**Hand-over after the site visit: indoor patrol robot**

The customer manages large office buildings and wants a small wheeled robot that patrols the corridors at night. Their engineers will also use it as a development platform and put their own instruments on top. They expect to take 30 a year.

What they need:
- Carries 20 kg of instruments on a flat top and drives at 0.5 m/s.
- Runs an 8 hour shift on one charge. Their chargers are for 24 V batteries.
- At most 750 mm long, 550 wide and 650 high on patrol, with anything that swings. It must turn round on the spot in a 1.2 m corridor.
- At most 50 kg without instruments. Two people lift it into a van, so the lifting points together must bear 2.5 times its weight.
- Climbs 1:12 ramps with its load, stands on them with the power off, and crosses sills 10 mm high.
- Sees people and furniture all round, and has a camera that is aimed by hand.
- A stop on the robot and one by radio must both halt it, while its computer stays on.
- Staff must be able to push a dead robot away. It must never drive with its brakes released.
- It must not drive off with a charger plugged in.
- One person changes the battery without lifting the robot or taking the instruments off.
- Network, USB and video connections can be reached from outside but are covered on patrol.

It works on dry, hard indoor floors with some dust.

We build in small batches. In house or close by we have welding, milling, printing, sheet work, turning, routing, painting and electronics assembly. Suppliers cast, mould, extrude, forge and cut gears for us, and standard drive and control parts come from stock.

# The design

**Loads first**

I size for the brief's limits: 50 kg of robot and 20 kg of instruments, 70 kg in all. On a 1:12 ramp the weight pulls back with 70 x 9.81 x 0.083 = 57 N. Rolling resistance at 3% adds 21 N, and starting at 0.5 m/s² adds 35 N. That makes 113 N. For lifting, 2.5 x 50 x 9.81 = 1,226 N over two handles, so each must bear 620 N.

**Where the wheels go**

Four fixed wheels, steered like a tank, are the simplest layout. With a track of 328 mm and a wheelbase of 420, a turn on the spot drags all four tyres sideways at a lever of 210, while they drive it at only 164. That takes most of their grip at every turn. Driven wheels in the middle with castors at both ends would turn in less room, but they need springing to stay loaded on a sill. I choose two driven wheels in front, steered by their speed difference, and two swivel castors behind.

The castors set the outline. Each has a trail of 33 and a wheel radius of 50, so it sweeps 83 round its swivel. The tail between them is therefore only 144 wide, which leaves 2 mm to the sweep. The farthest point from the axle's middle is a castor pointing straight out: √(157² + 420²) + 83 = 531 mm.

The drive wheels are bought 215 mm pneumatic ones. I put about 60% of the weight on them, 412 N, an estimate to be checked on scales. A 10 mm sill then asks 412 x 45 mm / 2 = 9.3 N m a wheel. When the castors reach it, the robot must pull 275 x 30/40 = 206 N.

**The drive**

The ramp needs 113 x 0.1075 / 2 = 6.1 N m a wheel. A 60 W brushless motor gives 0.19 x 50 x 0.85 = 8 N m through a 50:1 gearbox, and 16 N m at peak, or 298 N at the floor. At 0.5 m/s the wheel makes 44 rpm and the motor 2,220.

The gearbox has a hollow output, and the wheel's load goes to an axle of my own in two 6002 bearings. The wheel's middle lies 18.5 outside the outer bearing and the bearings are 19 apart, so the outer one carries 206 x 37.5/19 = 407 N, against a static rating near 2.8 kN. The 15 mm C45 axle sees 206 x 18.5 / 331 = 12 MPa in bending there. When the motor's brake grips, with 0.4 x 50 = 20 N m at the wheel, the hub's 5 mm key presses with 20,000 / 7.5 / (15 x 2) = 89 MPa, so the hub is 7075.

Each drive unit is 107 long. Two fit back to back between the drive plates with 18 to spare, and a motor's shaft sits 16 deep, so either motor draws out by itself through the front.

**Brakes and stops**

Each motor has a brake that is on without power: 2 x 0.4 x 50 / 0.1075 = 372 N against the ramp's 57. For a short push, a button behind the rear door opens both brakes only while it is held, and cuts the safety relay's supply meanwhile. With a flat battery, a latching lever on each brake does it, behind the front panel. A microswitch on each lever opens at 7 degrees, before the armature lifts at 10, and both switches lie in that same supply.

The stop button and the radio receiver act on the safety relay. It holds two relays in series, either of which cuts drives and brakes. Computer and scanners hang on another branch and stay on. A live charger pulls in a third relay that also blocks driving. One that is plugged in but not switched on would go unnoticed by it, so the charging socket has a contact that the plug itself opens, in the safety relay's supply.

**A drawer across the middle**

At 115 W, 8 hours take 920 Wh. A 1,200 Wh lithium iron phosphate battery gives 960 at 80% use. It measures 320 x 140 x 150 and weighs 11.5 kg. Lengthwise in the tail it doesn't fit, as only 120 is free between the plates there. Lifted out of the top, it would need the instruments off. So it lies across the middle and slides out to the right on a folded tray between acetal runners, whose lips stop it tipping. One side cover, one thumb screw and one plug free it.

Nine leads must cross this bay. They lie in a folded duct 3.4 above the battery's strap, screwed to both bulkheads.

**Two decks and a gap to see through**

One scanner on the top would be blinded on one side by the instruments. I put two 270 degree scanners at opposite corners between two decks. Their axes stand 3.5 and 1.5 outside the waist's walls, so each looks along both walls, and together they close the circle.

Each deck is a 12 mm 6061 frame, routed with windows, under a 2 mm skin. The handles' M6 screws go through the blue plate into the upper frame. From there the pull runs through four 16 mm posts to the lower frame, and through twelve M5 screws to the drive plates and the upright profiles. I estimate 36 MPa in the upper frame at 620 N.

Behind, a 6 mm bridge carries the castors. With the whole rear share on one castor turned outward, the moment is 275 x 118 = 32 N m. Across the bridge's lead slot and board holes, where 100 mm of width is left, that gives 6 x 32,400 / (100 x 36) = 54 MPa, well under 6061-T6's yield.

**Making thirty a year**

A welded frame would need machining after welding to bring the axles true. Moulded covers would need tools for 30 sets. I bolt the frame together instead: milled drive and tail plates, laser-cut floor and bridge, and 20 mm T-slot profile sawn to length. All metal covers are 2 mm 5052 with one inside bend radius of 2, so one punch radius serves them. Axles, hubs, studs and deck posts are turned.

**Building and opening it**

Drive units are built on the bench and screwed to the floor plate. Bulkheads, tail, castor bridge, power board and duct follow, then side panels and wheels. The leads are laid from above before the lower deck closes. The electronics come as one wired tray, and the top deck as one unit on its four posts. The battery and outer panels go on last.

A flush hatch in the top, held by four studs, opens over the computer, the network units and the four screws that free the top deck. Its leads have slack to lift it 100. Sockets, main switch and charging inlet sit in a recess behind a clear rear door.

**Against the brief**

- Payload 20 kg: drive sized for it; the 2 mm hatch under a spread 200 N is to be tested.
- Speed 0.5 m/s: met straight ahead on the level, missed elsewhere: the controller must be programmed to hold it to 0.35 on ramps, and to 0.1 backward and in turns. Whether the patrol allows for that is a question to the customer, still unanswered.
- 8 hours: to be tested with a new battery, missed with an aged one. By sum a new battery gives 960 / 115 = 8.3 h, which is only 4% in hand, and an aged one will fall short. To last until it is down to 80%, it must start with 920 / 0.8 / 0.8 = 1,440 Wh plus the new depth cameras' draw, which adds 2.3 kg or more and asks for a taller bay.
- 24 V: met by the battery, open for their chargers. These must suit lithium iron phosphate, at 29.2 V, which I have to ask before release.
- Size: met as drawn, 637 x 480 x 555 with the castors at their worst and the antennas up; open with the changes. The taller bay takes 150 x 240 / 1,200 = 30 of the 95 left in height, and more for the depth cameras' share. The bumper gets the 113 left in length. A stop on the level takes 50 in the 0.1 s I allow for relays and brakes, and 0.5² x 70 / (2 x 206) = 0.042 m at a grip of 206 N. That leaves 21 for the bumper pressed flat, so the stopping distance must be measured before it is drawn. A camera turned sideways and tilted right forward makes the length about 680.
- Turning in 1.2 m: met, 1,063 across. The taller bay adds nothing to the 531 mm reach, and the corners of a bumper 480 wide, 134 + 113 = 247 ahead of the axle, reach only √(240² + 247²) = 344.
- Mass: met by sum as drawn, open with the changes. I specify 45 kg, by my sum of the pieces, and the first one goes on the scales. The larger battery makes that about 47, which leaves under 3 kg for the depth cameras, their share of the battery, the bumper and the taller bay. These must be chosen and summed before release.
- Lifting: to be tested at 620 N a handle.
- Ramp, driving and standing: met by sum.
- 10 mm sills: within peak torque but above rated, and the tyres must grip with 206 / 412 = 0.5, so to be tested.
- Sight all round: met for people on their feet, missed for anyone lying down and for some furniture. The scanners see only one plane about 320 above the floor, so low stools and overhanging table tops go unseen. Depth cameras must cover every side from the floor to the antennas' tips, and a low bumper across the front, which gives by more than the stopping distance, must cut the drives through the safety relay. Running down a ramp, the robot gains 57 / 70 x 0.1 = 0.08 m/s in the same 0.1 s, before the brakes grip, and the slope then leaves only 206 - 57 = 149 N of the grip. From 0.5 m/s it would take 54 + 79 = 133 mm to stop, more than the 113 there are. The controller must therefore hold it to 0.35 on ramps, which takes 39 in that 0.1 s and 0.43² x 70 / (2 x 149) = 0.043 m, 82 in all and less than on the level. Backward and in turns, where no bumper fits and only the cameras will watch the floor, it must creep, with no part of it faster than 0.1.
- Camera: met, by a webcam on a ball head.
- Both stops, computer on: met by the circuit; to be tested.
- Pushing, and no driving on open brakes: met by the circuit while the battery has charge; to be tested. Pushing with a flat battery is missed: four screws and the front panel must come off first, and a thrown lever leaves its wheel free, even on a ramp, until someone puts it back. The levers must spring back instead, and be pulled by one outside grip that frees the wheels only while it is held. Where the grip sits and how it pulls both levers has still to be worked out.
- No driving on a charger: met by the circuit, whether the charger is switched on or not; to be tested.
- Battery change: met, though the side cover has seven screws.
- Covered connections: met.
- Dust: to be tested. The axle bearings are 6002-2RS, with seals, and the fan draws through a filter under the floor.
- 30 a year: met, with no moulds or dies of our own.

Three more weak spots stay open. The valve caps stand 13 outside the side covers and can catch as they turn, so the tubes need shorter valves. The robot has no power outlet for the instruments, and instruments on the hatch must come off before the electronics can be reached. The customer's engineers have yet to say whether they can work with both.

The model you see next still has the old battery, brake levers and valves, and neither depth cameras nor bumper. Please don't release it for building until all of these are changed.

design.py (build123d, millimetres) builds the pieces and their assembly, and ends with product, the parts list, where each made piece names the folder of its shop programs. Its other words: bodies: what moves as one, the first standing still; joins: how the copies of a body hold; joints: a tree, each at 0 in the pose drawn; stops: copies that meet at the end of a range; couples: gears, screws, belts and cables; followers: pushed along until they touch; rolls: how it runs on the floor; cables: drawn only; order: each copy with the way it comes from, and how far; show: about six seconds of the product at work; along: threaded on before the wire is fixed; bends: pressed aside as the other moves; carries: the load of its use; yearly: how many are made in a year; spec: the ratings, loads, sizes and flows of such a product; drives: what moves each axis; tools: tool points with their payload; unit: two parts of one bought reducer or screw. Part 1 of 4:

FILE: design.py
"""Indoor patrol robot: two driven wheels, two castors, two corner scanners. Front is -y, the robot's left is +x."""
import math

from build123d import *


# Decks
WIDTH, LENGTH, CORNER = 380, 600, 60
SHEET, BEND = 2, 2  # every panel, and its inside radius
FRAME = 12  # the white borders
Z_UNDER, Z_SKIRT, Z_DECK, Z_TOP = 43, 143, 260, 355
Z_LOWER_FRAME, Z_TOP_FRAME = Z_DECK - SHEET - FRAME, Z_TOP - SHEET - FRAME
SIDE, END = WIDTH / 2, LENGTH / 2
EDGE = 6  # deck screws from the edge
EDGE_SCREWS = [(sx * x, sy * y) for x, y in ((SIDE - EDGE, 76), (SIDE - EDGE, 211), (103, END - EDGE)) for sx in (-1, 1) for sy in (-1, 1)]
CORNER_SCREW = (SIDE - CORNER / 2 - EDGE / math.sqrt(2), END - CORNER / 2 - EDGE / math.sqrt(2))
SKIN_SCREWS = [*EDGE_SCREWS, (EDGE - SIDE, -172), (SIDE - EDGE, -172), (0, EDGE - END), (0, END - EDGE), (-CORNER_SCREW[0], CORNER_SCREW[1]), (CORNER_SCREW[0], -CORNER_SCREW[1])]
WINDOW_X, WINDOW_R, RIB = 106, 8, 20  # windows of both frames
SEAM = 0.5  # between panels, and wherever a cut edge must stay clear

# Lower body
NOSE, BAY_FRONT, BAY_BACK, TAIL = 128, -45, 155, 72
FLOOR = 4
Z_IN = Z_UNDER + FLOOR
PANEL_H, INNER_H = Z_LOWER_FRAME - Z_UNDER, Z_LOWER_FRAME - Z_IN
FRONT_SCREWS_Z = (85, 205)
NOSE_SCREWS = [(-291, 230), (-291, 173), (-285, 115), (-285, 62)]  # y, z
STEP_SCREWS_Z = (70, 140)
REAR_PANEL_X, REAR_SCREW_X, REAR_SCREWS_Z = 74, 67, (157, 228)
SKIRT_FLANGE, SKIRT_CORNER_FLANGE = 21, 14  # the narrow one leaves the scanner's screws free
SKIRT_SCREWS = [(90, END - 13), (112, END - 13), (SIDE - 13, 205), (SIDE - 13, 170)]  # from below into the castor bridge
SKIRT_FIXINGS = [(s * x, y) for x, y in SKIRT_SCREWS for s in (-1, 1)]

# Frame
PROFILE, SLOT, LIP, SLOT_DEPTH, SLOT_INSIDE = 20, 6, 2, 6.5, 12  # 20 x 20 T-slot profile, slot 6
POST_X, POST_Y = SIDE - PROFILE / 2, (BAY_FRONT + 2 * SHEET + PROFILE / 2, BAY_BACK - SHEET - PROFILE / 2)
BAY_Y = sum(POST_Y) / 2
RAIL_LENGTH = POST_Y[1] - POST_Y[0] - PROFILE - 2 * SEAM
RAIL_SCREWS_Y = (BAY_Y - 30, BAY_Y + 30)
Z_RAIL, Z_RAIL_TOP = Z_IN + PROFILE / 2, Z_IN + PROFILE
COVER_SCREWS = [(POST_Y[0], 228), (POST_Y[0], 160), (POST_Y[0], 128), (POST_Y[1], 228), (POST_Y[1], Z_RAIL), (0, Z_RAIL), (110, Z_RAIL)]  # y, z
REAR_POST_Y = END - SHEET - PROFILE / 2
DRIVE_PLATE, TAIL_PLATE, BRIDGE = 10, 12, 6
DRIVE_X, TAIL_X = NOSE - SHEET - DRIVE_PLATE / 2, TAIL - TAIL_PLATE / 2  # middle planes
DRIVE_IN = DRIVE_X - DRIVE_PLATE / 2
DRIVE_FOOT_Y, DRIVE_DOWEL_Y, DRIVE_HEAD_Y, DRIVE_BACK_Z = (-262, -168, -75), (-240, -96), (-282, -168, -65), (80, 210)
TAIL_FOOT_Y, TAIL_FRONT_Z = (180, 262), (80, 115)
BULKHEAD_SCREWS_Z = (79, 200)
Z_BRIDGE = Z_SKIRT + BRIDGE
DOWEL, DOWEL_LENGTH, LEAD_IN = 4, 12, 0.5
DOWEL_PRESS, DOWEL_SLIP, DOWEL_FREE = DOWEL - 0.03, DOWEL + 0.03, DOWEL + 0.3  # in the drive plate; in the floor, where the first locates and the second only clocks
REAR_POST_H, POST_THREAD = Z_LOWER_FRAME - Z_BRIDGE, 15
EDGE_THREADS, DOWEL_DEPTH = {4: 10, 5: 16}, 9  # deep, in the plates' edges

# Waist
WAIST_X, WAIST_Y, WAIST_CORNER = 128, 240, 45
WAIST_FLANGE, WAIST_SCREWS = 19, [(85, 11 - WAIST_Y), (-50, 11 - WAIST_Y), (11 - WAIST_X, -120), (11 - WAIST_X, 20), (11 - WAIST_X, 200)]
DECK_POST_D, DECK_POST_THREAD, DECK_POST_X, DECK_POST_Y = 16, 16, 100, (-100, 180)  # their screws lie under the hatch
DECK_POSTS = [(s * DECK_POST_X, y) for y in DECK_POST_Y for s in (-1, 1)]
DECK_POST_H = Z_TOP_FRAME - Z_DECK + SHEET
SCANNER, SCANNER_H, SCANNER_AT = 62, 87, (-131.5, -241.5)
SCANNER_BOLTS, SCANNER_LEAD_Z, HEAD_ROOM = 40, 20, 8
GROMMET_HOLE, GROMMET_BORE = 20, 11  # an RJ45 plug passes the hole before the split grommet goes in

# Drive wheels
AXLE_Y, TYRE_R, TYRE_W, TRACK, RIM_R, LUGS = -168, 107.5, 58, 328, 59, 42
VALVE_R, VALVE_ANGLE = 41, 18
# Along the axle, outward from the drive plate's inner face
AXLE_D, KEY, KEY_LENGTH, KEY_SUNK = 15, 5, 20, 3  # DIN 6885 A 5 x 5 x 20
BEARING_D, BEARING_W, BEARING_LAND, BEARING_W0, BEARING_GAP = 32, 9, 20, 6, 10  # 6002
BEARING_W1 = BEARING_W0 + BEARING_W + BEARING_GAP
SPIGOT_D, HOUSING_FLANGE_D, HOUSING_FLANGE, HOUSING_PCD, HOUSING_LIP, HOUSING_LIP_D = 42, 70, 6, 56, 2, 28
COLLAR = 3
HOUSING_START, HOUSING_END = BEARING_W0 - COLLAR, BEARING_W1 + BEARING_W + HOUSING_LIP
CLIP_D, CLIP_W, CLIP_GROOVE = 33.7, 1.2, 1.5  # DIN 472, 32 x 1.2; the groove is 1.5 for 1.3
HUB_START = BEARING_W1 + BEARING_W + COLLAR
HUB_FLANGE_D, HUB_FLANGE, HUB_PILOT_D, HUB_LENGTH, WHEEL_PCD = 68, 9, 30, 23, 52
AXLE_START, AXLE_END, AXLE_THREAD = -30, HUB_START + HUB_LENGTH - 1, 15
KEYS_W = (-14, HUB_START + 11)
END_WASHER_D, END_WASHER = 24, 3
RIM_WEB = 2
WHEEL_W = TRACK / 2 - DRIVE_IN
# Gearmotor, inward from the same face
RATIO, MOTOR_OFFSET = 50, 42
GEARBOX_W, GEARBOX, MOTOR_D, MOTOR, BRAKE_D, BRAKE, ENCODER_D, ENCODER = 90, 42, 80, 38, 64, 18, 44, 9
MOTOR_SHAFT = 16  # in the gearbox; less than the gap between the two motors, so that each draws out by itself
GEARBOX_BOLTS = [(s * 38, y) for y in (-36, MOTOR_OFFSET) for s in (-1, 1)]
MOTOR_FLANGE, MOTOR_BOLTS, GEARBOX_SEAT = 6, 66, 36
LEVER, LEVER_W, LEVER_RING_D, LEVER_THROW = 105, 4, 74, 25  # the brake's hand release; the armature begins to lift at 10 degrees
LOBE, LOBE_DWELL, LOBE_RAMP = 1.5, 3, 6  # on the lever's ring: high, and degrees to each side
LEVER_SWITCH, SWITCH_GAP, SWITCH_OUTLET = (20, 10, 6.4), 2.5, 3  # the microswitch over that lobe
PLUNGER_D, PLUNGER_OUT, PLUNGER_IN = 3, 1.8, 0.5  # its travel from where the lobe holds it; the contact opens 0.8 out, at 7 degrees
DRIVER, DRIVER_AT, DRIVER_BOLTS = (64, 80, 28), (-256, 140), (-30, 30)

# Castors
CASTOR_X, CASTOR_Y, TRAIL, CASTOR_R, CASTOR_W, CASTOR_ANGLE = 157, 252, 33, 50, 30, 15
STEM_HOLE = 12.4
ARM_PIVOT, PRESSING, Z_YOKE, Z_ARM = (-5, 52), 2.5, 119, 105

# Connector recess
DOOR_X, Z_SILL, Z_HINGE, Z_DOOR_KNOB = 60, 56, 142.5, 80
HINGE_X, HINGE_LENGTH, HINGE_LEAF, HINGE_T, HINGE_HOLES, HINGE_R = 39, 40, 17, 1.2, (10, 11), 2.5
Y_BOX = 277
BOX_SCREWS = [(291, z) for z in (63, 80, 104, 130)]
SOCKET_PITCH, Z_SOCKET, SOCKET_HOLE, SOCKET_BOLT = 28, 75, 24, (-9.5, 12)  # D-size panel sockets: from the plug's side, their screws stand top left and bottom right
SOCKETS_X = [(k - 1.5) * SOCKET_PITCH for k in range(4)]
CHARGE_AT, PILOT_AT, SWITCH_AT = (24, 112), (2, 112), (-32, 120)  # x, z
CHARGE_FLANGE, CHARGE_LUG = 26, 8
CHARGE_BOLTS = [(s * SOCKET_BOLT[0], s * SOCKET_BOLT[1]) for s in (-1, 1)]
RELEASE_AT, RELEASE_BODY, RELEASE_COLLAR = (-12, 130), (13, 18, 16), 8  # the button that opens the brakes while it is held
FRAME_WINDOW_TOP = 232  # the door's frame runs up behind the rear panel

# Top deck
HANDLE_X, HANDLE_Y, HANDLE_LENGTH, HANDLE_H, HANDLE_W, HANDLE_BOLTS, HANDLE_SEAT = 116, 22, 154, 43, 26, 128, 6
HANDLE_SCREWS = [(sx * HANDLE_X, HANDLE_Y + sy * HANDLE_BOLTS / 2) for sx in (-1, 1) for sy in (-1, 1)]
STUDS, KNOB_AT = [(s * HANDLE_X, y) for y in (-112, 208) for s in (-1, 1)], (0, 200)
STUD_STEM, STUD_HEAD, STUD_H, KNOB_STEM, KNOB_HEAD, KNOB_H, STUD_CAP = 9, 15, 12, 12, 18, 15, 3
STUD_THREAD, STUD_RELIEF, STUD_SOCKET, SOCKET_FLATS, SOCKET_DEEP, SOCKET_DRILLED = 12, 2, 4, 4.05, 4, 6
HATCH_X, HATCH_Y, HATCH_LEDGE = 128, (-121, 218), 6  # it lies flush in the top plate, on a ledge of the frame
TOP_RIB_Y = -127  # under the plate's edge in front of the hatch
TOP_SCREWS = [*EDGE_SCREWS, (0, TOP_RIB_Y), (0, 224), *[(s * x, y) for x, y in (CORNER_SCREW, (HANDLE_X, -170), (HANDLE_X, HANDLE_Y), (83, 224)) for s in (-1, 1)]]
LAMP_AT, STOP_AT, RESET_AT, GLAND_AT, WHIP_AT, CAMERA_AT = (-79, -207), (88, -213), (78, -168), (5, -197), (16, -141), (0, -268)
PANEL_HOLE, KEY_NOTCH, KEYED_HOLE = 22.3, 3.2, 24.1  # IEC 60947-5-1 panel hole, and its size over the notch
STOP_BLOCK, STOP_THREAD = (30, 40, 34), 12  # collar and contacts behind the stop button
GLAND_THREAD, GLAND_BORE, GLAND_LEAD, GLAND_WHIP = 25, 19.5, -4, 7  # a USB-A plug of 16 x 8 passes the bore
ANTENNAS, ANTENNA_H = [(-37, -160), (37, -160)], 200
BALL_Z, BALL_D, PLATFORM_Z = 22, 20, 48
TRIPOD, TRIPOD_SCREW = 6.35, 9.5  # 1/4-20 UNC x 3/8

# Battery. Strapped to its tray, it slides out to the right in two runners, once that side cover and one thumb screw are off
BATTERY, PAD, TRAY_WALL, TAPE = (320, 140, 150), 3, 15, 1
Z_DRAWER = Z_RAIL_TOP + TAPE
Z_BATTERY = Z_DRAWER + SHEET + PAD
DRAWER_X, DRAWER_Y, STRAP_W, SQUEEZE = SIDE - 2, BATTERY[1] / 2 + 1 + SHEET, 84, 0.4
STRAP_LEG = BATTERY[0] / 2 + 1
STRAP_STUDS = [(sx * POST_X, sy * 32) for sx in (-1, 1) for sy in (-1, 1)]
THUMB_SCREW, STOP_HEAD = (-POST_X, 16), 7.2  # the tray's far tongue stops on a screw head
PULL, PULL_BOLTS, PULL_FOOT, Z_PULL = (16, 126, 24), 110, 3, 82  # the handle on each leg of the strap, and its middle over the feet
RUNNER, RUNNER_WALL, RUNNER_LIP, RUNNER_PLAY = (2 * (SIDE - PROFILE - 1), 20, 40), 7, 2.5, 0.5
RUNNER_LEDGE, RUNNER_FLARE, RUNNER_SCREWS_X, RUNNER_THREAD = Z_DRAWER - Z_IN, (20, 4), (-140, 0, 140), 14
RUNNER_Y = DRAWER_Y + RUNNER_PLAY + RUNNER_WALL - RUNNER[1] / 2  # from the bay's middle
BATTERY_SOCKET, BATTERY_PLUG, POLE_PITCH = (-BATTERY[0] / 2 - 7, 56, 112), (10, 21, 20), 10  # the mouth of its socket; the XT90 plug
Z_LEADS, Z_NOTCH = 238, 229  # the leads cross the bay in a duct, which lies in open notches of both bulkheads
DUCT_X, DUCT_WALL, DUCT_FLANGE, DUCT_SCREWS_X, Z_DUCT_SCREWS = 80, 23, 19, (-40, 40), 220
Z_DUCT, DUCT_NOTCH = Z_NOTCH + BEND, (-DUCT_X - 4, DUCT_X + 4)  # its underside is 3.4 over the strap
BATTERY_NOTCH, PLUG_PARKED = (-146, -100), (-150, 200)  # in the rear bulkhead: the way of the battery's own leads, and the clip that keeps them beside the drawer's path when unplugged
BULKHEAD_WINDOW = (190, 120, 138)  # width, height, z

# Electrics
FAN, FAN_AT, FAN_BOLTS, FAN_H = 60, (0, -250), 50, 25
FILTER, FILTER_MAT, FILTER_WALL, FILTER_BARB = 3, 3, 1.2, 0.4  # under the floor: guard, mat and snap-on cover
VENT_Y = 205
SHUNT, SHUNT_AT = (60, 40, 25), (0, AXLE_Y)
DIN_Y, DIN_LENGTH, DIN_SCREW_X = -66, 166, 78  # EN 60715 rail, 35 x 7.5; on the tray, facing the hatch
DIN_UNITS = {"End stop": (8, 44, 34), "Converter 12 V": (53, 90, 60), "Converter 5 V": (18, 90, 60), "Terminal block": (24, 56, 48), "Safety relay": (35, 90, 60)}
DIN_ROW = ["End stop", "Converter 12 V", "Converter 5 V", "Terminal block", "Safety relay", "End stop"]
DIN_X = [sum(DIN_UNITS[n][0] for n in DIN_ROW[:k]) + DIN_UNITS[name][0] / 2 - sum(DIN_UNITS[n][0] for n in DIN_ROW) / 2 for k, name in enumerate(DIN_ROW)]
DIN_PITCH, DIN_SHOULDER, DIN_PLUGS = 7, 0.75, 0.38  # between plugs; the shoulders' share of a unit's depth, and the plugs' of its length
FUSE_BOX, FUSE_AT = (26, 60, 24), (-125, 198)
BOARD, STANDOFF = 1.6, 8
POWER_BOARD, POWER_BOARD_AT = (200, 68), (0, 192)
POWER_HOLES = [(x, s * 29.5) for x in (-80, 0, 80) for s in (-1, 1)]
POWER_PLUGS = {"battery": (-89, -8), "switch": (-67, 0), "charger": (-68, 27), "right brake": (-58, -24), "pilot": (-43, -22), "logic": (-29, -22), "enable": (-4, -20),
               "charging": (28, -22), "drive": (52, -20), "left brake": (72, -20), "release": (83, -6), "levers": (65, 4)}
XT60, XH = 7.2, 2.5  # between the poles of the board's large and small plugs
IO_BOARD, IO_BOARD_AT = (100, 60), (-20, -175)
IO_HOLES, IO_STANDOFF = [(sx * 45, sy * 25) for sx in (-1, 1) for sy in (-1, 1)], 10
IO_PLUGS = {"supply": (-34, 23), "stop": (-23, 23), "right": (-10.5, 23), "left": (3, 23), "fan": (15.5, 23), "usb": (30, 23),
            "lamp": (-30, -23), "inertial": (0, -23), "battery": (16, -23), "charging": (29, -23)}
TRAY_X, TRAY_Y, TRAY_FLANGE, TRAY_FLANGE_Y = 91, (-216, 190), 20, -170  # both long edges are folded up
TRAY_FIXINGS = [(s * 80, y) for y in DECK_POST_Y for s in (-1, 1)]
TRAY_SLOT, BRIDGE_SLOT, SLOT_R = (72, 24, -128), (108, 36, 246), 8  # width, length, y; the tray's lies outside its span
TRAY_UNITS = {"Computer": ((150, 105, 55), (0, 35), [(80, -40), (80, 40)]), "Network switch": ((80, 50, 20), (-42, 134), [(0, 31)]), "Router": ((66, 50, 20), (42, 134), [(0, 31)]),
              "Radio receiver": ((36, 44, 18), (58, -173), [(0, 28)])}  # size, place, and half of the holes in its ears
INERTIAL, INERTIAL_AT, INERTIAL_EARS, TRAY_NOTCH = (36, 26, 14), (0, DECK_POST_Y[1]), [(24, 0)], (33, 165)  # it stands on the frame's rear rib, in a notch of the tray
EAR, EAR_T = 14, 2
CLIP_X, CLIP_HEIGHTS = 81, {"Short clip": 8, "Middle clip": 20, "Tall clip": 52}  # adhesive stand-off clips for the long leads
FEEDS_X, FLOOR_LEAD_X = {"logic": -11, "enable": 22, "charging": 30, "battery": -24}, 62  # where these leads pass under the frame's front rib; the drivers' supply along the floor
LANES_X = {"battery": -46, "right": -37, "left": 41}  # where the gauge's lead and those of the brake levers enter the duct

# Threads and standard heads
PITCH = {3: 0.5, 4: 0.7, 5: 0.8, 6: 1, 12: 1.75}
CLEAR = {3: 3.4, 4: 4.5, 5: 5.5, 6: 6.6}
BUTTON_HEAD = {3: (5.7, 1.65, 2), 4: (7.6, 2.2, 2.5), 5: (9.5, 2.75, 3), 6: (10.5, 3.3, 4)}  # ISO 7380: across, high, key
CAP_HEAD = {3: (5.5, 2.5), 4: (7, 3), 5: (8.5, 4), 6: (10, 5)}  # ISO 4762: across, key
LOCK_NUT = {3: (5.5, 2.4, 4), 4: (7, 3.2, 5), 6: (10, 5.2, 7), 12: (18, 10.8, 14.4)}  # ISO 10511: across flats, hexagon, high
CLINCH = {3: (4.2, 6.3, 1.5), 4: (5.4, 7.9, 2)}  # shank, body, high
WASHER_M4 = (9, 4.3, 0.8)  # ISO 7089
SINK = 2.24  # ISO 10642 head over its thread
X, Y, Z = Vector(1, 0, 0), Vector(0, 1, 0), Vector(0, 0, 1)
ON = (Align.CENTER, Align.CENTER, Align.MIN)
UNDER = (Align.CENTER, Align.CENTER, Align.MAX)


# Sketches and features that many pieces share

def at(point, way=Z, across=None):
    """A place at point whose z axis lies along way."""
    return Plane(point, x_dir=across or (Y if abs(Vector(way).X) > 0.99 else X), z_dir=way).location


def both(points):
    """The points, and their images half a turn round the robot's middle."""
    return [*points, *[(-x, -y) for x, y in points]]


def square(side):
    return [(sx * side / 2, sy * side / 2) for sx in (-1, 1) for sy in (-1, 1)]


def ring_of(pcd, start=45):
    return [(pcd / 2 * math.cos(math.radians(start + 90 * k)), pcd / 2 * math.sin(math.radians(start + 90 * k))) for k in range(4)]


def outline(points, r=0, plane=Plane.XY):
    """A closed outline; a point's third number is the radius of that corner."""
    with BuildSketch() as sketch:
        Polygon(*[p[:2] for p in points], align=None)
        for p in points:
            if radius := p[2] if len(p) > 2 else r:
                fillet(sketch.vertices().sort_by_distance((*p[:2], 0))[0], radius)
    face = sketch.face()
    return plane * (face if face.normal_at().Z > 0 else -face)


def panel(x0, x1, y0, y1, r=0):
    return outline([(x0, y0), (x1, y0), (x1, y1), (x0, y1)], r)


def window(width, length, y, grown=0):
    """A way for leads, on the robot's middle line."""
    return panel(-width / 2 - grown, width / 2 + grown, y - length / 2 - grown, y + length / 2 + grown, SLOT_R + grown)


def notch(x0, x1, grown=0):
    """A way for leads, open to the top of a bulkhead."""
    return panel(x0 - grown, x1 + grown, Z_NOTCH - grown, Z_DECK + RIB, SLOT_R + grown)


def mirrored(half):
    """The corners of a symmetric outline, from those on the robot's left."""
    return [*half, *[(-x, *rest) for x, *rest in half[::-1]]]


def octagon(x, y, corner):
    return outline([(x - corner, -y), (x, corner - y), (x, y - corner), (x - corner, y), (corner - x, y), (-x, y - corner), (-x, corner - y), (corner - x, -y)])


def scanner_cornered(x, y, corner, r):
    """A rectangle, cut off at the two corners where the scanners stand."""
    return outline(both([(-x, corner - y), (corner - x, -y), (x, -y)]), r)


def folded(path, plane=Plane.XY):
    """The section of a folded sheet. The path is one face, and the metal lies to its left."""
    points = [Vector(*p) for p in path]
    lefts = [Z.cross((b - a).normalized()) for a, b in zip(points, points[1:])]
    near, far = [], []
    for p, u, v in zip(points, [lefts[0], *lefts], [*lefts, lefts[-1]]):
        q, turn = p + (u + v) * (SHEET / (1 + u.dot(v))), round(u.cross(v).Z, 6)
        near.append((p.X, p.Y, 0 if not turn else BEND + SHEET * (turn > 0)))
        far.append((q.X, q.Y, 0 if not turn else BEND + SHEET * (turn < 0)))
    return outline(near + far[::-1], plane=plane)


def flange(a, b, z, width, wall_above, short=(3, 3), mitre=(0, 0)):
    """A flange folded to the left from the wall a to b. z is its outer face; its ends stop short and are mitred by so many degrees."""
    a, b = Vector(*a, z), Vector(*b, z)
    along, root = (b - a).normalized(), SHEET + BEND
    span, inward = (b - a).length - sum(short), Z.cross(along)
    path = [(0, root + 2), (0, 0), (width, 0)] if wall_above else [(width, 0), (0, 0), (0, -root - 2)]
    cuts = [(width - root) * math.tan(math.radians(m)) for m in mitre]
    plan = [(0, -1), (span, -1), (span, root), (span - cuts[1], width), (cuts[0], width), (0, root)]
    with BuildPart() as part:
        extrude(folded(path, Plane(a + along * short[0], x_dir=inward, z_dir=along)), span)
        extrude(outline(plan, plane=Plane(a + along * short[0], x_dir=along, z_dir=Z)), 10, both=True, mode=Mode.INTERSECT)
    return part.part


def turned(profile, origin=(0, 0, 0), mode=Mode.ADD):
    """Revolves a profile of (radius, z) about the z axis through origin."""
    revolve(outline(profile, plane=Plane(origin, x_dir=X, z_dir=-Y)), Axis(origin, Z), mode=mode)


def boss(d, high, *places, mode=Mode.ADD):
    with Locations(*places):
        Cylinder(d / 2, high, align=ON, mode=mode)


def block(size, *places, mode=Mode.ADD):
    with Locations(*places):
        Box(*size, align=ON, mode=mode)


def hexagon(flats, high, place, mode=Mode.ADD):
    with BuildSketch() as sketch:
        RegularPolygon(flats / 2, 6, major_radius=False)
    extrude(place * sketch.sketch, high, mode=mode)


def holes(d, places, depth=None):
    """Through holes at points of the XY plane, or holes of a depth under places."""
    with Locations(*places):
        Hole(d / 2, depth)


def blind(d, depth, places, core=None, beyond=0):
    """Blind holes under places, with the drill's point; the core may run on beyond them."""
    r, end = (core or d) / 2, depth + beyond
    step = [(d / 2, -depth), (r, -depth)] if beyond else []
    with BuildPart() as tool:
        turned([(0, 0), (d / 2, 0), *step, (r, -end), (0, -end - r / math.tan(math.radians(59)))])
    with Locations(*places):
        add(tool.part, mode=Mode.SUBTRACT)


def tapped(d, depth, places):
    blind(d, depth, places, d - PITCH[d], math.ceil(3 * PITCH[d]))


def sink(d):
    """Across a countersink."""
    return round(SINK * d + 0.2, 1)


def countersunk(d, places):
    with Locations(*places):
        CounterSinkHole(CLEAR[d] / 2, sink(d) / 2, counter_sink_angle=90)


def scanner_places(z):
    return [Pos(x, y, z) * Rot(0, 0, angle) for (x, y), angle in zip(both([SCANNER_AT]), (-45, 135))]


SCANNER_SCREWS = [tuple((place * Pos(*p)).position)[:2] for place in scanner_places(0) for p in square(SCANNER_BOLTS)]
DIAGONAL = Vector(1, 1, 0).normalized()
WAIST_LEAD = Vector(*SCANNER_AT, SCANNER_LEAD_Z) + DIAGONAL * ((WAIST_CORNER - WAIST_X - WAIST_Y - sum(SCANNER_AT)) / math.sqrt(2))  # straight behind the scanner
POSTS = [(s * POST_X, y) for y in POST_Y for s in (-1, 1)]
REAR_POSTS = [(s * REAR_SCREW_X, REAR_POST_Y) for s in (-1, 1)]
TAIL_FEET = [(s * TAIL_X, y) for y in TAIL_FOOT_Y for s in (-1, 1)]
DRIVE_FEET = [(s * DRIVE_X, y) for y in DRIVE_FOOT_Y for s in (-1, 1)]
DRIVE_HEADS = [(s * DRIVE_X, y) for y in DRIVE_HEAD_Y for s in (-1, 1)]
RAIL_FEET = [(s * POST_X, y) for s in (-1, 1) for y in RAIL_SCREWS_Y]
HINGE_SCREWS_X = [s * HINGE_X + k * HINGE_HOLES[0] for s in (-1, 1) for k in (-1, 1)]


def moved(points, by):
    return [(x + by[0], y + by[1]) for x, y in points]


def level(points, z):
    return [(*p, z) for p in points]


def unit_bolts(size):
    """The two tapped holes under the shunt regulator or the fuse holder."""
    x, y = size[0] / 2 - 8, size[1] / 2 - 8
    return both([(x, 0) if x > y else (0, y)])


UNIT_SCREWS = [p for size, where, ears in TRAY_UNITS.values() for p in moved(both(ears), where)]
INERTIAL_SCREWS = moved(both(INERTIAL_EARS), INERTIAL_AT)
DIN_SCREWS = [(s * DIN_SCREW_X, DIN_Y) for s in (-1, 1)]
RUNNER_FEET = moved(both([(x, RUNNER_Y) for x in RUNNER_SCREWS_X]), (0, BAY_Y))


# Decks

HATCH_WAIST = HANDLE_X - HANDLE_W / 2 - 2 * SEAM


def hatch_outline(grown=0):
    """It passes inside the handles, which stay on the plate."""
    x, waist, reach, out, into = HATCH_X + grown, HATCH_WAIST + grown, HANDLE_LENGTH / 2 + 2 * SEAM - grown, 2 + grown, 2 - grown
    return outline(mirrored([(x, HATCH_Y[0] - grown, out), (x, HANDLE_Y - reach, out), (waist, HANDLE_Y - reach, into),
                             (waist, HANDLE_Y + reach, into), (x, HANDLE_Y + reach, out), (x, HATCH_Y[1] + grown, out)]))


def make_top_plate():
    with BuildPart() as part:
        extrude(octagon(SIDE, END, CORNER), SHEET)
        extrude(hatch_outline(SEAM), SHEET, mode=Mode.SUBTRACT)
        holes(CLEAR[4], TOP_SCREWS)
        holes(CLEAR[6], [*HANDLE_SCREWS, CAMERA_AT, *ANTENNAS])
        holes(PANEL_HOLE, [LAMP_AT, STOP_AT])
        block((KEY_NOTCH, KEYED_HOLE - PANEL_HOLE / 2, SHEET), Pos(*STOP_AT) * Pos(0, (KEYED_HOLE - PANEL_HOLE / 2) / 2), mode=Mode.SUBTRACT)
        holes(GLAND_THREAD + 0.3, [GLAND_AT])
        holes(16.2, [RESET_AT])
    return part.part


def make_hatch():
    """Four studs hold it, and the knob lifts it."""
    with BuildPart() as part:
        extrude(hatch_outline(), SHEET)
        holes(CLEAR[6], [*STUDS, KNOB_AT])
    return part.part


def make_top_frame():
    front, back = DECK_POST_Y
    side, inner, rib = WINDOW_X + 3, 5 - WAIST_Y, TOP_RIB_Y - RIB / 2
    wide, lug, step = HATCH_WAIST - HATCH_LEDGE, DECK_POST_X - 12, 12
    with BuildPart() as part:
        extrude(octagon(SIDE, END, CORNER), FRAME)
        windows = [outline([(-side, inner + 28), (28 - side, inner), (side, inner), (side, rib), (-side, rib)], WINDOW_R),
                   outline(mirrored([(lug, HATCH_Y[0] + HATCH_LEDGE), (lug, front + step), (wide, front + step + wide - lug),
                                     (wide, back - step - wide + lug), (lug, back - step), (lug, HATCH_Y[1] - HATCH_LEDGE)]), WINDOW_R)]
        for x0, x1, y0, y1 in ((WAIST_X + 3, SIDE - 13, -225, -10), (WAIST_X + 3, SIDE - 13, 10, 200), (-92, 120, 13 - END, -WAIST_Y - 3)):
            windows += [panel(x0, x1, y0, y1, WINDOW_R), panel(-x1, -x0, -y1, -y0, WINDOW_R)]
        extrude(windows, FRAME, mode=Mode.SUBTRACT)
        holes(SCANNER - 2, both([SCANNER_AT]))  # room for the scanners' caps
        holes(4, TOP_SCREWS)
        holes(6, [*HANDLE_SCREWS, *STUDS])
        countersunk(6, [(*p, FRAME) for p in DECK_POSTS])
    return part.part


def make_deck_skin():
    with BuildPart() as part:
        extrude(octagon(SIDE, END, CORNER), SHEET)
        extrude(scanner_cornered(WAIST_X - WAIST_FLANGE, WAIST_Y - WAIST_FLANGE, 34, 4), SHEET, mode=Mode.SUBTRACT)
        holes(CLEAR[4], [*SKIN_SCREWS, *both(WAIST_SCREWS)])
        holes(CLEAR[3], SCANNER_SCREWS)
    return part.part


def make_lower_frame():
    front, back = DECK_POST_Y
    inner = WAIST_Y - WAIST_FLANGE - 1
    with BuildPart() as part:
        extrude(octagon(SIDE, END, CORNER), FRAME)
        windows = [outline([(-WINDOW_X, 30 - inner), (30 - WINDOW_X, -inner), (WINDOW_X, -inner), (WINDOW_X, front - RIB / 2), (-WINDOW_X, front - RIB / 2)], WINDOW_R),
                   panel(-WINDOW_X, WINDOW_X, front + RIB / 2, back - RIB / 2, WINDOW_R), panel(-WINDOW_X, WINDOW_X - 25, back + RIB / 2, inner, WINDOW_R),
                   panel(-92, 108, 14 - END, -WAIST_Y, WINDOW_R), panel(-120, 92, WAIST_Y, END - 24, WINDOW_R)]
        for s in (-1, 1):
            windows += [panel(s * (NOSE + 3), s * (SIDE - 14), -195, BAY_FRONT - 5, WINDOW_R), panel(s * (NOSE - 2), s * (SIDE - 22), BAY_FRONT + 20, 195, WINDOW_R)]
        extrude(windows, FRAME, mode=Mode.SUBTRACT)
        holes(4, [*SKIN_SCREWS, *both(WAIST_SCREWS), *TRAY_FIXINGS])
        holes(3, INERTIAL_SCREWS)
        holes(HEAD_ROOM, SCANNER_SCREWS)  # room for the heads
        countersunk(5, [(*p, FRAME) for p in POSTS + REAR_POSTS + DRIVE_HEADS])
        countersunk(6, [at((*p, 0), -Z) for p in DECK_POSTS])
    return part.part


def make_deck_post():
    with BuildPart() as part:
        Cylinder(DECK_POST_D / 2, DECK_POST_H, align=ON)
        chamfer(part.edges().filter_by(GeomType.CIRCLE), 0.5)
        tapped(6, DECK_POST_THREAD, [at((0, 0, DECK_POST_H)), at((0, 0, 0), -Z)])
    return part.part


def make_waist():
    """One half: an end wall, a scanner's corner and a side wall."""
    path = [(-WAIST_X, WAIST_Y - SHEET - SEAM), (-WAIST_X, WAIST_CORNER - WAIST_Y), (WAIST_CORNER - WAIST_X, -WAIST_Y), (WAIST_X, -WAIST_Y)]
    root = SHEET + BEND
    with BuildPart() as part:
        extrude(folded(path, Plane.XY.offset(root)), Z_TOP_FRAME - Z_DECK - root - SEAM)
        for a, b, short, mitre in zip(path, path[1:], ((3, 2.5), (2.5, 2.5), (2.5, 5)), ((45, 25), (25, 25), (25, 45))):
            add(flange(a, b, 0, WAIST_FLANGE, True, short, mitre))
        holes(CLEAR[4], [(*p, SHEET) for p in WAIST_SCREWS], SHEET)
        holes(GROMMET_HOLE, [at(WAIST_LEAD, -DIAGONAL, Z)], SHEET + 1)
    return part.part


# Panels of the lower body. Flat ones lie in XY, with y the height over the floor.

def make_front_panel():
    with BuildPart() as part:
        extrude(panel(-NOSE, NOSE, Z_UNDER, Z_LOWER_FRAME - SEAM, 1), SHEET)
        holes(CLEAR[4], [(s * DRIVE_X, z) for z in FRONT_SCREWS_Z for s in (-1, 1)])
    return part.part


def make_left_side_panel():
    with BuildPart() as part:
        extrude(folded([(NOSE, SHEET - END), (NOSE, BAY_FRONT), (SIDE - SEAM, BAY_FRONT)]), PANEL_H - SEAM)
        holes(CLEAR[4], [at((NOSE, y, z - Z_UNDER), X) for y, z in NOSE_SCREWS], SHEET)
        holes(HOUSING_FLANGE_D + 2, [at((NOSE, AXLE_Y, TYRE_R - Z_UNDER), X)], SHEET)
        holes(CLEAR[4], [at((POST_X, BAY_FRONT, z - Z_UNDER), -Y) for z in STEP_SCREWS_Z], SHEET)
    return part.part


def make_right_side_panel():
    with BuildPart() as part:
        add(make_left_side_panel())
        mirror(about=Plane.YZ, mode=Mode.REPLACE)
    return part.part


def make_side_cover():
    with BuildPart() as part:
        extrude(panel(BAY_FRONT, BAY_BACK, Z_UNDER, Z_LOWER_FRAME - SEAM, 1), SHEET)
        holes(CLEAR[4], COVER_SCREWS)
    return part.part


def make_left_skirt():
    """Its side and back are folded under the castor bridge, and screwed there from outside; z = 0 is the bridge's underside."""
    path = [(SIDE, BAY_BACK + SEAM), (SIDE, END - CORNER), (SIDE - CORNER, END), (REAR_PANEL_X + SEAM, END)]
    walls = list(zip(path, path[1:], ((0, 2.5), (2.5, 2.5), (2.5, 3))))
    high, along = Z_LOWER_FRAME - SEAM - Z_SKIRT, Vector(-1, 1).normalized()
    with BuildPart() as part:
        extrude(folded(path, Plane.XY.offset(BEND)), high - SHEET - 2 * BEND)
        for (a, b, short), width, mitre in zip(walls, (SKIRT_FLANGE, SKIRT_CORNER_FLANGE, SKIRT_FLANGE), ((0, 25), (25, 25), (25, 0))):
            add(flange(a, b, high, width, False, short, mitre))
        for (a, b, short), mitre in zip(walls[::2], ((0, 45), (25, 0))):
            add(flange(a, b, -SHEET, SKIRT_FLANGE, True, short, mitre))
        extrude(folded([Vector(*path[1]) + along * 2.5, Vector(*path[2]) - along * 2.5], Plane.XY.offset(-SHEET)), SHEET + BEND)  # the corner stays straight beside the castor's stem
        holes(CLEAR[4], level(SKIRT_SCREWS, 0), SHEET)
    return part.part


def make_right_skirt():
    with BuildPart() as part:
        add(make_left_skirt())
        mirror(about=Plane.YZ, mode=Mode.REPLACE)
    return part.part


REAR_SCREWS = [(s * REAR_SCREW_X, z) for z in REAR_SCREWS_Z for s in (-1, 1)]


def make_door_frame():
    """Flush with the skirts; rear panel and door lie on it, and the panel's screws hold it."""
    with BuildPart() as part:
        extrude(panel(-REAR_PANEL_X, REAR_PANEL_X, Z_UNDER, Z_LOWER_FRAME - SEAM, 1), SHEET)
        extrude(panel(-DOOR_X, DOOR_X, Z_SILL, FRAME_WINDOW_TOP, 1), SHEET, mode=Mode.SUBTRACT)
        holes(CLEAR[4], REAR_SCREWS)
    return part.part


def make_rear_panel():
    with BuildPart() as part:
        extrude(panel(-REAR_PANEL_X, REAR_PANEL_X, Z_HINGE, Z_LOWER_FRAME - SEAM, 1), SHEET)
        holes(CLEAR[4], REAR_SCREWS)
        holes(CLEAR[3], [(x, Z_HINGE + HINGE_HOLES[1]) for x in HINGE_SCREWS_X])
    return part.part


def make_door():
    with BuildPart() as part:
        extrude(panel(-REAR_PANEL_X, REAR_PANEL_X, Z_UNDER, Z_HINGE - SEAM, 1), SHEET)
        holes(CLEAR[3], [(0, Z_DOOR_KNOB), *[(x, Z_HINGE - HINGE_HOLES[1]) for x in HINGE_SCREWS_X]])
    return part.part


DOOR_KNOB_D, DOOR_KNOB_H = 7, 6


def make_door_knob():
    with BuildPart() as part:
        Cylinder(DOOR_KNOB_D / 2, DOOR_KNOB_H, align=ON)
        chamfer(part.edges().filter_by(GeomType.CIRCLE), 0.5)
        holes(3, [(0, 0)])
    return part.part


def make_connector_box():
    """Its back lies in XY, with y the height over the floor; sides and sill stand toward the door."""
    deep, root, low, top = END - SHEET - Y_BOX, SHEET + BEND, Z_SILL - SHEET, Z_SKIRT - 1
    with BuildPart() as part:
        extrude(panel(root - DOOR_X, DOOR_X - root, low + root, top), SHEET)
        extrude(folded([(-DOOR_X, deep), (-DOOR_X, 0), (DOOR_X, 0), (DOOR_X, deep)], Plane.XZ.offset(-top)), top - low - root)
        extrude(folded([(low, deep), (low, 0), (low + 2 * root, 0)], Plane.YZ.offset(root + 1 - DOOR_X)), 2 * (DOOR_X - root - 1))
        holes(CLINCH[3][0], [at((s * DOOR_X, z, y - Y_BOX), s * X) for y, z in BOX_SCREWS for s in (-1, 1)], SHEET)
        holes(SOCKET_HOLE, [(x, Z_SOCKET) for x in SOCKETS_X])
        holes(CLEAR[3], [p for x in SOCKETS_X for p in moved(both([SOCKET_BOLT]), (x, Z_SOCKET))])
        holes(CLEAR[3], moved(CHARGE_BOLTS, (-CHARGE_AT[0], CHARGE_AT[1])))
        for d, (x, z) in ((20.3, CHARGE_AT), (8.2, PILOT_AT), (12.2, SWITCH_AT), (12.2, RELEASE_AT)):
            holes(d, [(-x, z)])
    return part.part


# Frame

def make_floor_plate():
    half = [(NOSE - SHEET, SHEET - END), (NOSE - SHEET, BAY_FRONT + SHEET), (SIDE, BAY_FRONT + SHEET), (SIDE, BAY_BACK), (TAIL, BAY_BACK), (TAIL, END - SHEET)]
    with BuildPart() as part:
        extrude(outline(mirrored(half), 2), FLOOR)
        with BuildSketch():  # air in under the fan, and out under the tail
            for y, length in ((FAN_AT[1], 40), (VENT_Y, 90)):
                with Locations((0, y)), GridLocations(0, 9, 1, 5):
                    SlotOverall(length, 4.5)
        extrude(amount=FLOOR, mode=Mode.SUBTRACT)
        holes(CLEAR[5], POSTS + DRIVE_FEET + TAIL_FEET)
        holes(CLEAR[4], RAIL_FEET + RUNNER_FEET + moved(square(FAN_BOLTS), FAN_AT))
        holes(CLEAR[3], moved(unit_bolts(SHUNT), SHUNT_AT))
        for d, y in zip((DOWEL_SLIP, DOWEL_FREE), DRIVE_DOWEL_Y):
            holes(d, [(s * DRIVE_X, y) for s in (-1, 1)])
    return part.part


def edge_holes(thickness, *rows):
    """Places on the edges of an upright plate, half way through it, from rows of (thread, outward, points)."""
    return [(d, way, level(points, thickness / 2)) for d, way, points in rows]


DRIVE_EDGES = edge_holes(DRIVE_PLATE, (5, -Y, [(y, Z_IN) for y in DRIVE_FOOT_Y]), (5, Y, [(y, Z_LOWER_FRAME) for y in DRIVE_HEAD_Y]),
                         (4, -X, [(SHEET - END, z) for z in FRONT_SCREWS_Z]), (4, X, [(BAY_FRONT + SHEET, z) for z in DRIVE_BACK_Z]))
DRIVE_DOWELS = level([(y, Z_IN) for y in DRIVE_DOWEL_Y], DRIVE_PLATE / 2)
TAIL_EDGES = edge_holes(TAIL_PLATE, (5, -Y, [(y, Z_IN) for y in TAIL_FOOT_Y]), (5, Y, [(y, Z_SKIRT) for y in TAIL_FOOT_Y]), (4, -X, [(BAY_BACK, z) for z in TAIL_FRONT_Z]))


def tapped_edges(rows):
    for d, way, points in rows:
        tapped(d, EDGE_THREADS[d], [at(p, way) for p in points])


def make_drive_plate():
    """Lies in XY: x is the robot's y, and y the height over the floor. The same on both sides."""
    with BuildPart() as part:
        extrude(panel(SHEET - END, BAY_FRONT + SHEET, Z_IN, Z_LOWER_FRAME), DRIVE_PLATE)
        extrude([panel(-116, -68, 75, 218, WINDOW_R), panel(-266, -184, 200, 230, WINDOW_R)], DRIVE_PLATE, mode=Mode.SUBTRACT)
        holes(SPIGOT_D, [(AXLE_Y, TYRE_R)])
        chamfer(part.edges().filter_by(GeomType.CIRCLE).filter_by(lambda e: e.radius > WINDOW_R + 1), LEAD_IN)
        holes(5, moved(ring_of(HOUSING_PCD, 0), (AXLE_Y, TYRE_R)))
        holes(6, moved(GEARBOX_BOLTS, (AXLE_Y, TYRE_R)))
        holes(4, NOSE_SCREWS + moved([(0, z) for z in DRIVER_BOLTS], DRIVER_AT))
        tapped_edges(DRIVE_EDGES)
        blind(DOWEL_PRESS, DOWEL_DEPTH, [at(p, -Y) for p in DRIVE_DOWELS], DOWEL - 0.2, 1)
    return part.part


def make_tail_plate():
    """Lies like the drive plate."""
    with BuildPart() as part:
        extrude(panel(BAY_BACK, END - SHEET, Z_IN, Z_SKIRT), TAIL_PLATE)
        holes(CLEAR[3], BOX_SCREWS)
        tapped_edges(TAIL_EDGES)
    return part.part


def make_castor_bridge():
    inset, bend = SHEET + SEAM, SHEET + BEND + SEAM  # from a wall, and from a wall with a flange
    corner = SIDE + END - CORNER - inset * math.sqrt(2)
    half = [(SIDE - bend, BAY_BACK, 3), (SIDE - bend, corner - SIDE + bend, 3), (corner - END + bend, END - bend, 3), (REAR_PANEL_X + 3, END - bend, 2), (REAR_PANEL_X + 3 - BEND, END - inset, 2)]
    with BuildPart() as part:
        extrude(outline(mirrored(half)), BRIDGE)
        extrude(window(*BRIDGE_SLOT), BRIDGE, mode=Mode.SUBTRACT)  # leads and air
        holes(STEM_HOLE, [(s * CASTOR_X, CASTOR_Y) for s in (-1, 1)])
        holes(CLEAR[5], TAIL_FEET)
        holes(CLEAR[3], moved(unit_bolts(FUSE_BOX), FUSE_AT))
        holes(3, moved(POWER_HOLES, POWER_BOARD_AT))
        holes(4, SKIRT_FIXINGS)
        countersunk(5, [at((*p, 0), -Z) for p in REAR_POSTS])
    return part.part


def make_front_bulkhead():
    with BuildPart() as part:
        extrude(panel(SEAM - SIDE, SIDE - SEAM, Z_IN + SEAM, Z_LOWER_FRAME - SEAM, 1), SHEET)
        extrude([notch(*DUCT_NOTCH), window(*BULKHEAD_WINDOW)], SHEET, mode=Mode.SUBTRACT)  # leads, and air
        holes(CLINCH[4][0], [(x, Z_DUCT_SCREWS) for x in DUCT_SCREWS_X])
        holes(CLEAR[4], [(s * x, z) for x, heights in ((POST_X, STEP_SCREWS_Z), (DRIVE_X, DRIVE_BACK_Z)) for z in heights for s in (-1, 1)])
    return part.part


def make_rear_bulkhead():
    with BuildPart() as part:
        extrude(panel(SEAM - SIDE, SIDE - SEAM, Z_IN + SEAM, Z_LOWER_FRAME - SEAM, 1), SHEET)
        extrude([notch(*DUCT_NOTCH), notch(*BATTERY_NOTCH)], SHEET, mode=Mode.SUBTRACT)
        holes(CLINCH[4][0], [(x, Z_DUCT_SCREWS) for x in DUCT_SCREWS_X])
        holes(CLEAR[4], [(s * x, z) for x, heights in ((POST_X, BULKHEAD_SCREWS_Z), (TAIL_X, TAIL_FRONT_Z)) for z in heights for s in (-1, 1)])
    return part.part


DUCT_Y = BAY_BACK - BAY_Y  # from the bay's middle to either bulkhead's outer face


def make_lead_duct():
    """A channel over the battery, with the electronics tray for its lid. Its ends are folded down over the bulkheads, so that no lead meets a cut edge."""
    relief = SHEET
    with BuildPart() as part:
        extrude(folded([(-DUCT_X, DUCT_WALL), (-DUCT_X, 0), (DUCT_X, 0), (DUCT_X, DUCT_WALL)], Plane.XZ), DUCT_Y - BEND - relief, both=True)
        extrude(folded([(-DUCT_Y, -DUCT_FLANGE), (-DUCT_Y, 0), (DUCT_Y, 0), (DUCT_Y, -DUCT_FLANGE)], Plane.YZ), DUCT_X - SHEET - BEND - relief, both=True)
        holes(CLEAR[4], [at((x, s * (DUCT_Y + SHEET), Z_DUCT_SCREWS - Z_DUCT), s * Y) for x in DUCT_SCREWS_X for s in (-1, 1)], SHEET)
    return part.part


def profile_points():
    """The outline of the T-slot profile."""
    face, core = PROFILE / 2, PROFILE / 2 - SLOT_DEPTH
    half = [(face - 0.5, face), (SLOT / 2, face), (SLOT / 2, face - LIP), (SLOT_INSIDE / 2, face - LIP), (SLOT_INSIDE / 2, SLOT_INSIDE / 2 + 1), (core - 1, core)]
    side = half + [(-x, y) for x, y in half[::-1]]
    return side + [(-y, x) for x, y in side] + [(-x, -y) for x, y in side] + [(y, -x) for x, y in side]


def profile(length, thread=0):
    with BuildPart() as part:
        extrude(outline(profile_points()), length)
        holes(5 - PITCH[5], [(0, 0)])
        if thread:
            holes(5, [at((0, 0, length)), at((0, 0, 0), -Z)], thread)
    return part.part


def make_bay_post():
    return profile(INNER_H, POST_THREAD)


def make_rear_post():
    return profile(REAR_POST_H, POST_THREAD)


def make_side_rail():
    return profile(RAIL_LENGTH)


RUNNER_GROOVE = TRAY_WALL + RUNNER_PLAY


def runner_face(overhang=0):
    """The line of the face that guides the tray, or of the lip over it; it opens toward both ends."""
    end, y, (along, aside) = RUNNER[0] / 2, RUNNER[1] / 2 - RUNNER_WALL - overhang, RUNNER_FLARE
    return [(-end, y + aside), (along - end, y), (end - along, y), (end, y + aside)]


def make_battery_runner():
    """The tray slides on its ledge, toward -y; the lip holds the tray's wall down while it is drawn out."""
    end, inner = RUNNER[0] / 2, -RUNNER[1] / 2
    with BuildPart() as part:
        block(RUNNER, (0, 0))
        for overhang, high in ((RUNNER_LIP, RUNNER[2]), (0, RUNNER_GROOVE)):
            extrude(outline([(end, inner), (-end, inner), *runner_face(overhang)], plane=Plane.XY.offset(RUNNER_LEDGE)), high, mode=Mode.SUBTRACT)
        tapped(4, RUNNER_THREAD, [at((x, 0, 0), -Z) for x in RUNNER_SCREWS_X])
    return part.part


def stop_notches():
    """In the tongues of tray and strap, for the head of the stop screw."""
    with BuildSketch() as sketch:
        with Locations(*both([(POST_X + 10, 0)])):
            SlotCenterToCenter(20, STOP_HEAD)
    return sketch.sketch

def make_battery_tray():
    """Two walls and four stops hold the battery. The walls run in the runners, and their ends are cut back to find the way in."""
    x, y, root, relief = STRAP_LEG + SHEET, DRAWER_Y, SHEET + BEND, SHEET
    tongue, end, lead_in = STRAP_W / 2, x - root - relief, 6
    with BuildPart() as part:
        extrude(folded([(-y, TRAY_WALL), (-y, 0), (y, 0), (y, TRAY_WALL)], Plane.YZ), end, both=True)
        extrude(outline(mirrored([(end, 0), (end, TRAY_WALL - lead_in / 2), (end - lead_in, TRAY_WALL)]), plane=Plane.XZ), y, both=True, mode=Mode.INTERSECT)
        extrude(panel(-DRAWER_X, DRAWER_X, -tongue, tongue, 2), SHEET)
        stop = y - root - tongue - 2 * relief
        for start in (-tongue - relief - stop, tongue + relief):
            extrude(folded([(-x, TRAY_WALL), (-x, 0), (x, 0), (x, TRAY_WALL)], Plane.XZ.offset(start)), stop)
        extrude(stop_notches(), SHEET, mode=Mode.SUBTRACT)
        holes(4, STRAP_STUDS)
        holes(CLEAR[4], both([THUMB_SCREW]))
    return part.part


def make_battery_pad():
    with BuildPart() as part:
        with BuildSketch():
            RectangleRounded(BATTERY[0] - 4, BATTERY[1] - 4, 4)
        extrude(amount=PAD)
    return part.part


def make_strap_pad():
    with BuildPart() as part:
        with BuildSketch():
            RectangleRounded(BATTERY[0] - 20, STRAP_W - 2, 4)
        extrude(amount=PAD)
    return part.part


PULL_STUDS = [at((s * STRAP_LEG, 0, Z_PULL + k * PULL_BOLTS / 2), s * X) for s in (-1, 1) for k in (-1, 1)]


def make_battery_strap():
    high = PAD + BATTERY[2] + PAD - SQUEEZE
    with BuildPart() as part:
        extrude(folded([(-DRAWER_X, 0), (-STRAP_LEG, 0), (-STRAP_LEG, high), (STRAP_LEG, high), (STRAP_LEG, 0), (DRAWER_X, 0)], Plane.XZ), STRAP_W / 2, both=True)
        extrude(stop_notches(), SHEET, mode=Mode.SUBTRACT)
        holes(CLEAR[4], STRAP_STUDS + both([THUMB_SCREW]))
        boss(4, SHEET, *PULL_STUDS, mode=Mode.SUBTRACT)
    return part.part


def make_electronics_tray():
    """A channel from rib to rib, with a flat tongue in front for the light units."""
    (front, back), flat = TRAY_Y, TRAY_X - SHEET - BEND
    with BuildPart() as part:
        extrude(folded([(-TRAY_X, TRAY_FLANGE), (-TRAY_X, 0), (TRAY_X, 0), (TRAY_X, TRAY_FLANGE)], Plane.XZ.offset(-back)), back - TRAY_FLANGE_Y)
        extrude(outline([(-flat, front + 16, 4), (16 - flat, front, 4), (flat, front, 4), (flat, TRAY_FLANGE_Y), (-flat, TRAY_FLANGE_Y)]), SHEET)
        extrude([window(*TRAY_SLOT), panel(-TRAY_NOTCH[0], TRAY_NOTCH[0], TRAY_NOTCH[1], back + RIB, 2)], SHEET, mode=Mode.SUBTRACT)
        holes(CLEAR[4], TRAY_FIXINGS)
        holes(CLINCH[3][0], UNIT_SCREWS + moved(IO_HOLES, IO_BOARD_AT))
        holes(CLINCH[4][0], DIN_SCREWS)
    return part.part


def bare_board(size, fixings):
    with BuildPart() as part:
        with BuildSketch():
            RectangleRounded(*size, 2)
        extrude(amount=BOARD)
        holes(3.2, fixings)
    return part.part


def make_power_board():
    return bare_board(POWER_BOARD, POWER_HOLES)


def make_io_board():
    return bare_board(IO_BOARD, IO_HOLES)


# Axle: z runs outward from the drive plate's inner face, and the keys lie toward +y

SHAFT_PLAY = 0.03  # in hub and gearbox
SEAT_D = AXLE_D + 0.01  # k5 under the bearings


def axle_profile():
    r, seat, collar = (AXLE_D - SHAFT_PLAY) / 2, SEAT_D / 2, BEARING_LAND / 2 - 0.5
    return [(r - 0.5, AXLE_START), (r, AXLE_START + 0.5), (r, HOUSING_START), (collar, HOUSING_START), (collar, BEARING_W0), (seat, BEARING_W0),
            (seat, BEARING_W1 + BEARING_W), (r, BEARING_W1 + BEARING_W + 1), (r, AXLE_END - 0.5), (r - 0.5, AXLE_END)]


def make_axle():
    with BuildPart() as part:
        turned([(0, AXLE_START), *axle_profile(), (0, AXLE_END)])
        with BuildSketch(Plane.XZ.offset(KEY_SUNK - AXLE_D / 2)), Locations(*[(0, w) for w in KEYS_W]):
            SlotOverall(KEY_LENGTH, KEY, rotation=90)
        extrude(amount=-KEY, mode=Mode.SUBTRACT)
        tapped(6, AXLE_THREAD, [at((0, 0, AXLE_END))])
    return part.part


def housing_profile():
    spigot, body, rim, face = SPIGOT_D / 2 - 0.015, SPIGOT_D / 2, HOUSING_FLANGE_D / 2, DRIVE_PLATE + HOUSING_FLANGE
    return [(spigot - 0.5, HOUSING_START), (spigot, HOUSING_START + 0.5), (spigot, DRIVE_PLATE), (rim - 0.5, DRIVE_PLATE), (rim, DRIVE_PLATE + 0.5),
            (rim, face - 0.5), (rim - 0.5, face), (body, face), (body, HOUSING_END - 1), (body - 1, HOUSING_END)]


def housing_bore():
    seat, lip = BEARING_D / 2, HOUSING_END - HOUSING_LIP
    return [(seat + 0.5, HOUSING_START), (seat, HOUSING_START + 0.5), (seat, lip), (HOUSING_LIP_D / 2, lip), (HOUSING_LIP_D / 2, HOUSING_END)]


def make_bearing_housing():
    with BuildPart() as part:
        turned(housing_profile() + housing_bore()[::-1])
        boss(CLIP_D, CLIP_GROOVE, (0, 0, BEARING_W0 - CLIP_GROOVE), mode=Mode.SUBTRACT)
        holes(CLEAR[5], ring_of(HOUSING_PCD, 0))
    return part.part


def hub_profile():
    rim, pilot = HUB_FLANGE_D / 2, HUB_PILOT_D / 2 - 0.05
    return [(rim - 0.5, 0), (rim, 0.5), (rim, HUB_FLANGE - 0.5), (rim - 0.5, HUB_FLANGE), (pilot, HUB_FLANGE), (pilot, HUB_LENGTH - 1), (pilot - 1, HUB_LENGTH)]


KEYWAY, KEYWAY_TOP = KEY + 0.02, AXLE_D / 2 + 2.3


def make_hub():
    with BuildPart() as part:
        turned([(AXLE_D / 2, 0.5), (AXLE_D / 2 + 0.5, 0), *hub_profile(), (AXLE_D / 2, HUB_LENGTH)])
        block((KEYWAY, KEYWAY_TOP, HUB_LENGTH), (0, KEYWAY_TOP / 2), mode=Mode.SUBTRACT)
        holes(6, ring_of(WHEEL_PCD))
    return part.part


def ring(outside, bore, length):
    with BuildPart() as part:
        Cylinder(outside / 2, length, align=ON)
        holes(bore, [(0, 0)])
    return part.part


INNER_SPACER, OUTER_SPACER = (BEARING_LAND - 1, AXLE_D + 0.2, BEARING_GAP), (BEARING_D - 0.2, HOUSING_LIP_D, BEARING_GAP - 0.2)  # the outer is short, so that the end screw can't load the balls
HUB_SPACER, WASHER = (BEARING_LAND, AXLE_D + 0.2, COLLAR), (END_WASHER_D, CLEAR[6], END_WASHER)


def make_inner_spacer():
    return ring(*INNER_SPACER)


def make_outer_spacer():
    return ring(*OUTER_SPACER)


def make_hub_spacer():
    return ring(*HUB_SPACER)


def make_end_washer():
    return ring(*WASHER)


# Studs that hold the hatch and locate a superstructure

def stud_profile(stem, head, high):
    relief = 6 / 2 - 0.7
    return [(2.4, -STUD_THREAD), (3, 0.6 - STUD_THREAD), (3, -STUD_RELIEF), (relief, -STUD_RELIEF), (relief, 0), (stem / 2, 0), (stem / 2, high - STUD_CAP),
            (head / 2, high - STUD_CAP), (head / 2, high - 0.5), (head / 2 - 0.5, high)]


def stud(stem, head, high):
    with BuildPart() as part:
        turned([(0, -STUD_THREAD), *stud_profile(stem, head, high), (0, high)])
        blind(STUD_SOCKET, SOCKET_DRILLED, [at((0, 0, high))])
        hexagon(SOCKET_FLATS, SOCKET_DEEP, Pos(0, 0, high - SOCKET_DEEP), Mode.SUBTRACT)
    return part.part


def make_payload_stud():
    return stud(STUD_STEM, STUD_HEAD, STUD_H)


def make_locating_knob():
    return stud(KNOB_STEM, KNOB_HEAD, KNOB_H)


# Bought: drive wheel. z lies along the axle, from the tyre's middle.

def arc_section(points, plane=Plane.XZ):
    """A closed outline of lines and arcs; a pair of points is an arc through the first to the second."""
    with BuildSketch() as sketch:
        with BuildLine():
            here = points[0]
            for p in [*points[1:], points[0]]:
                if isinstance(p[0], tuple):
                    ThreePointArc(here, *p)
                elif p != here:
                    Line(here, p)
                here = p[1] if isinstance(p[0], tuple) else p
        make_face()
    return plane * sketch.face()


BEAD_R, BEAD_W, TREAD, SIDEWALL_R = 51, 27, 3, 75  # 2.50-4


def tyre_section():
    w = TYRE_W / 2
    side, shoulder, knee, edge = (78, w), (96, w - 3), (100.2, w - 5.2), (103, w - 9)
    flip = lambda p: (p[0], -p[1])
    return arc_section([(BEAD_R, -BEAD_W), (RIM_R, -BEAD_W), (flip(side), flip(shoulder)), (flip(knee), flip(edge)), ((TYRE_R, 0), edge), (knee, shoulder), (side, (RIM_R, BEAD_W)), (BEAD_R, BEAD_W)])
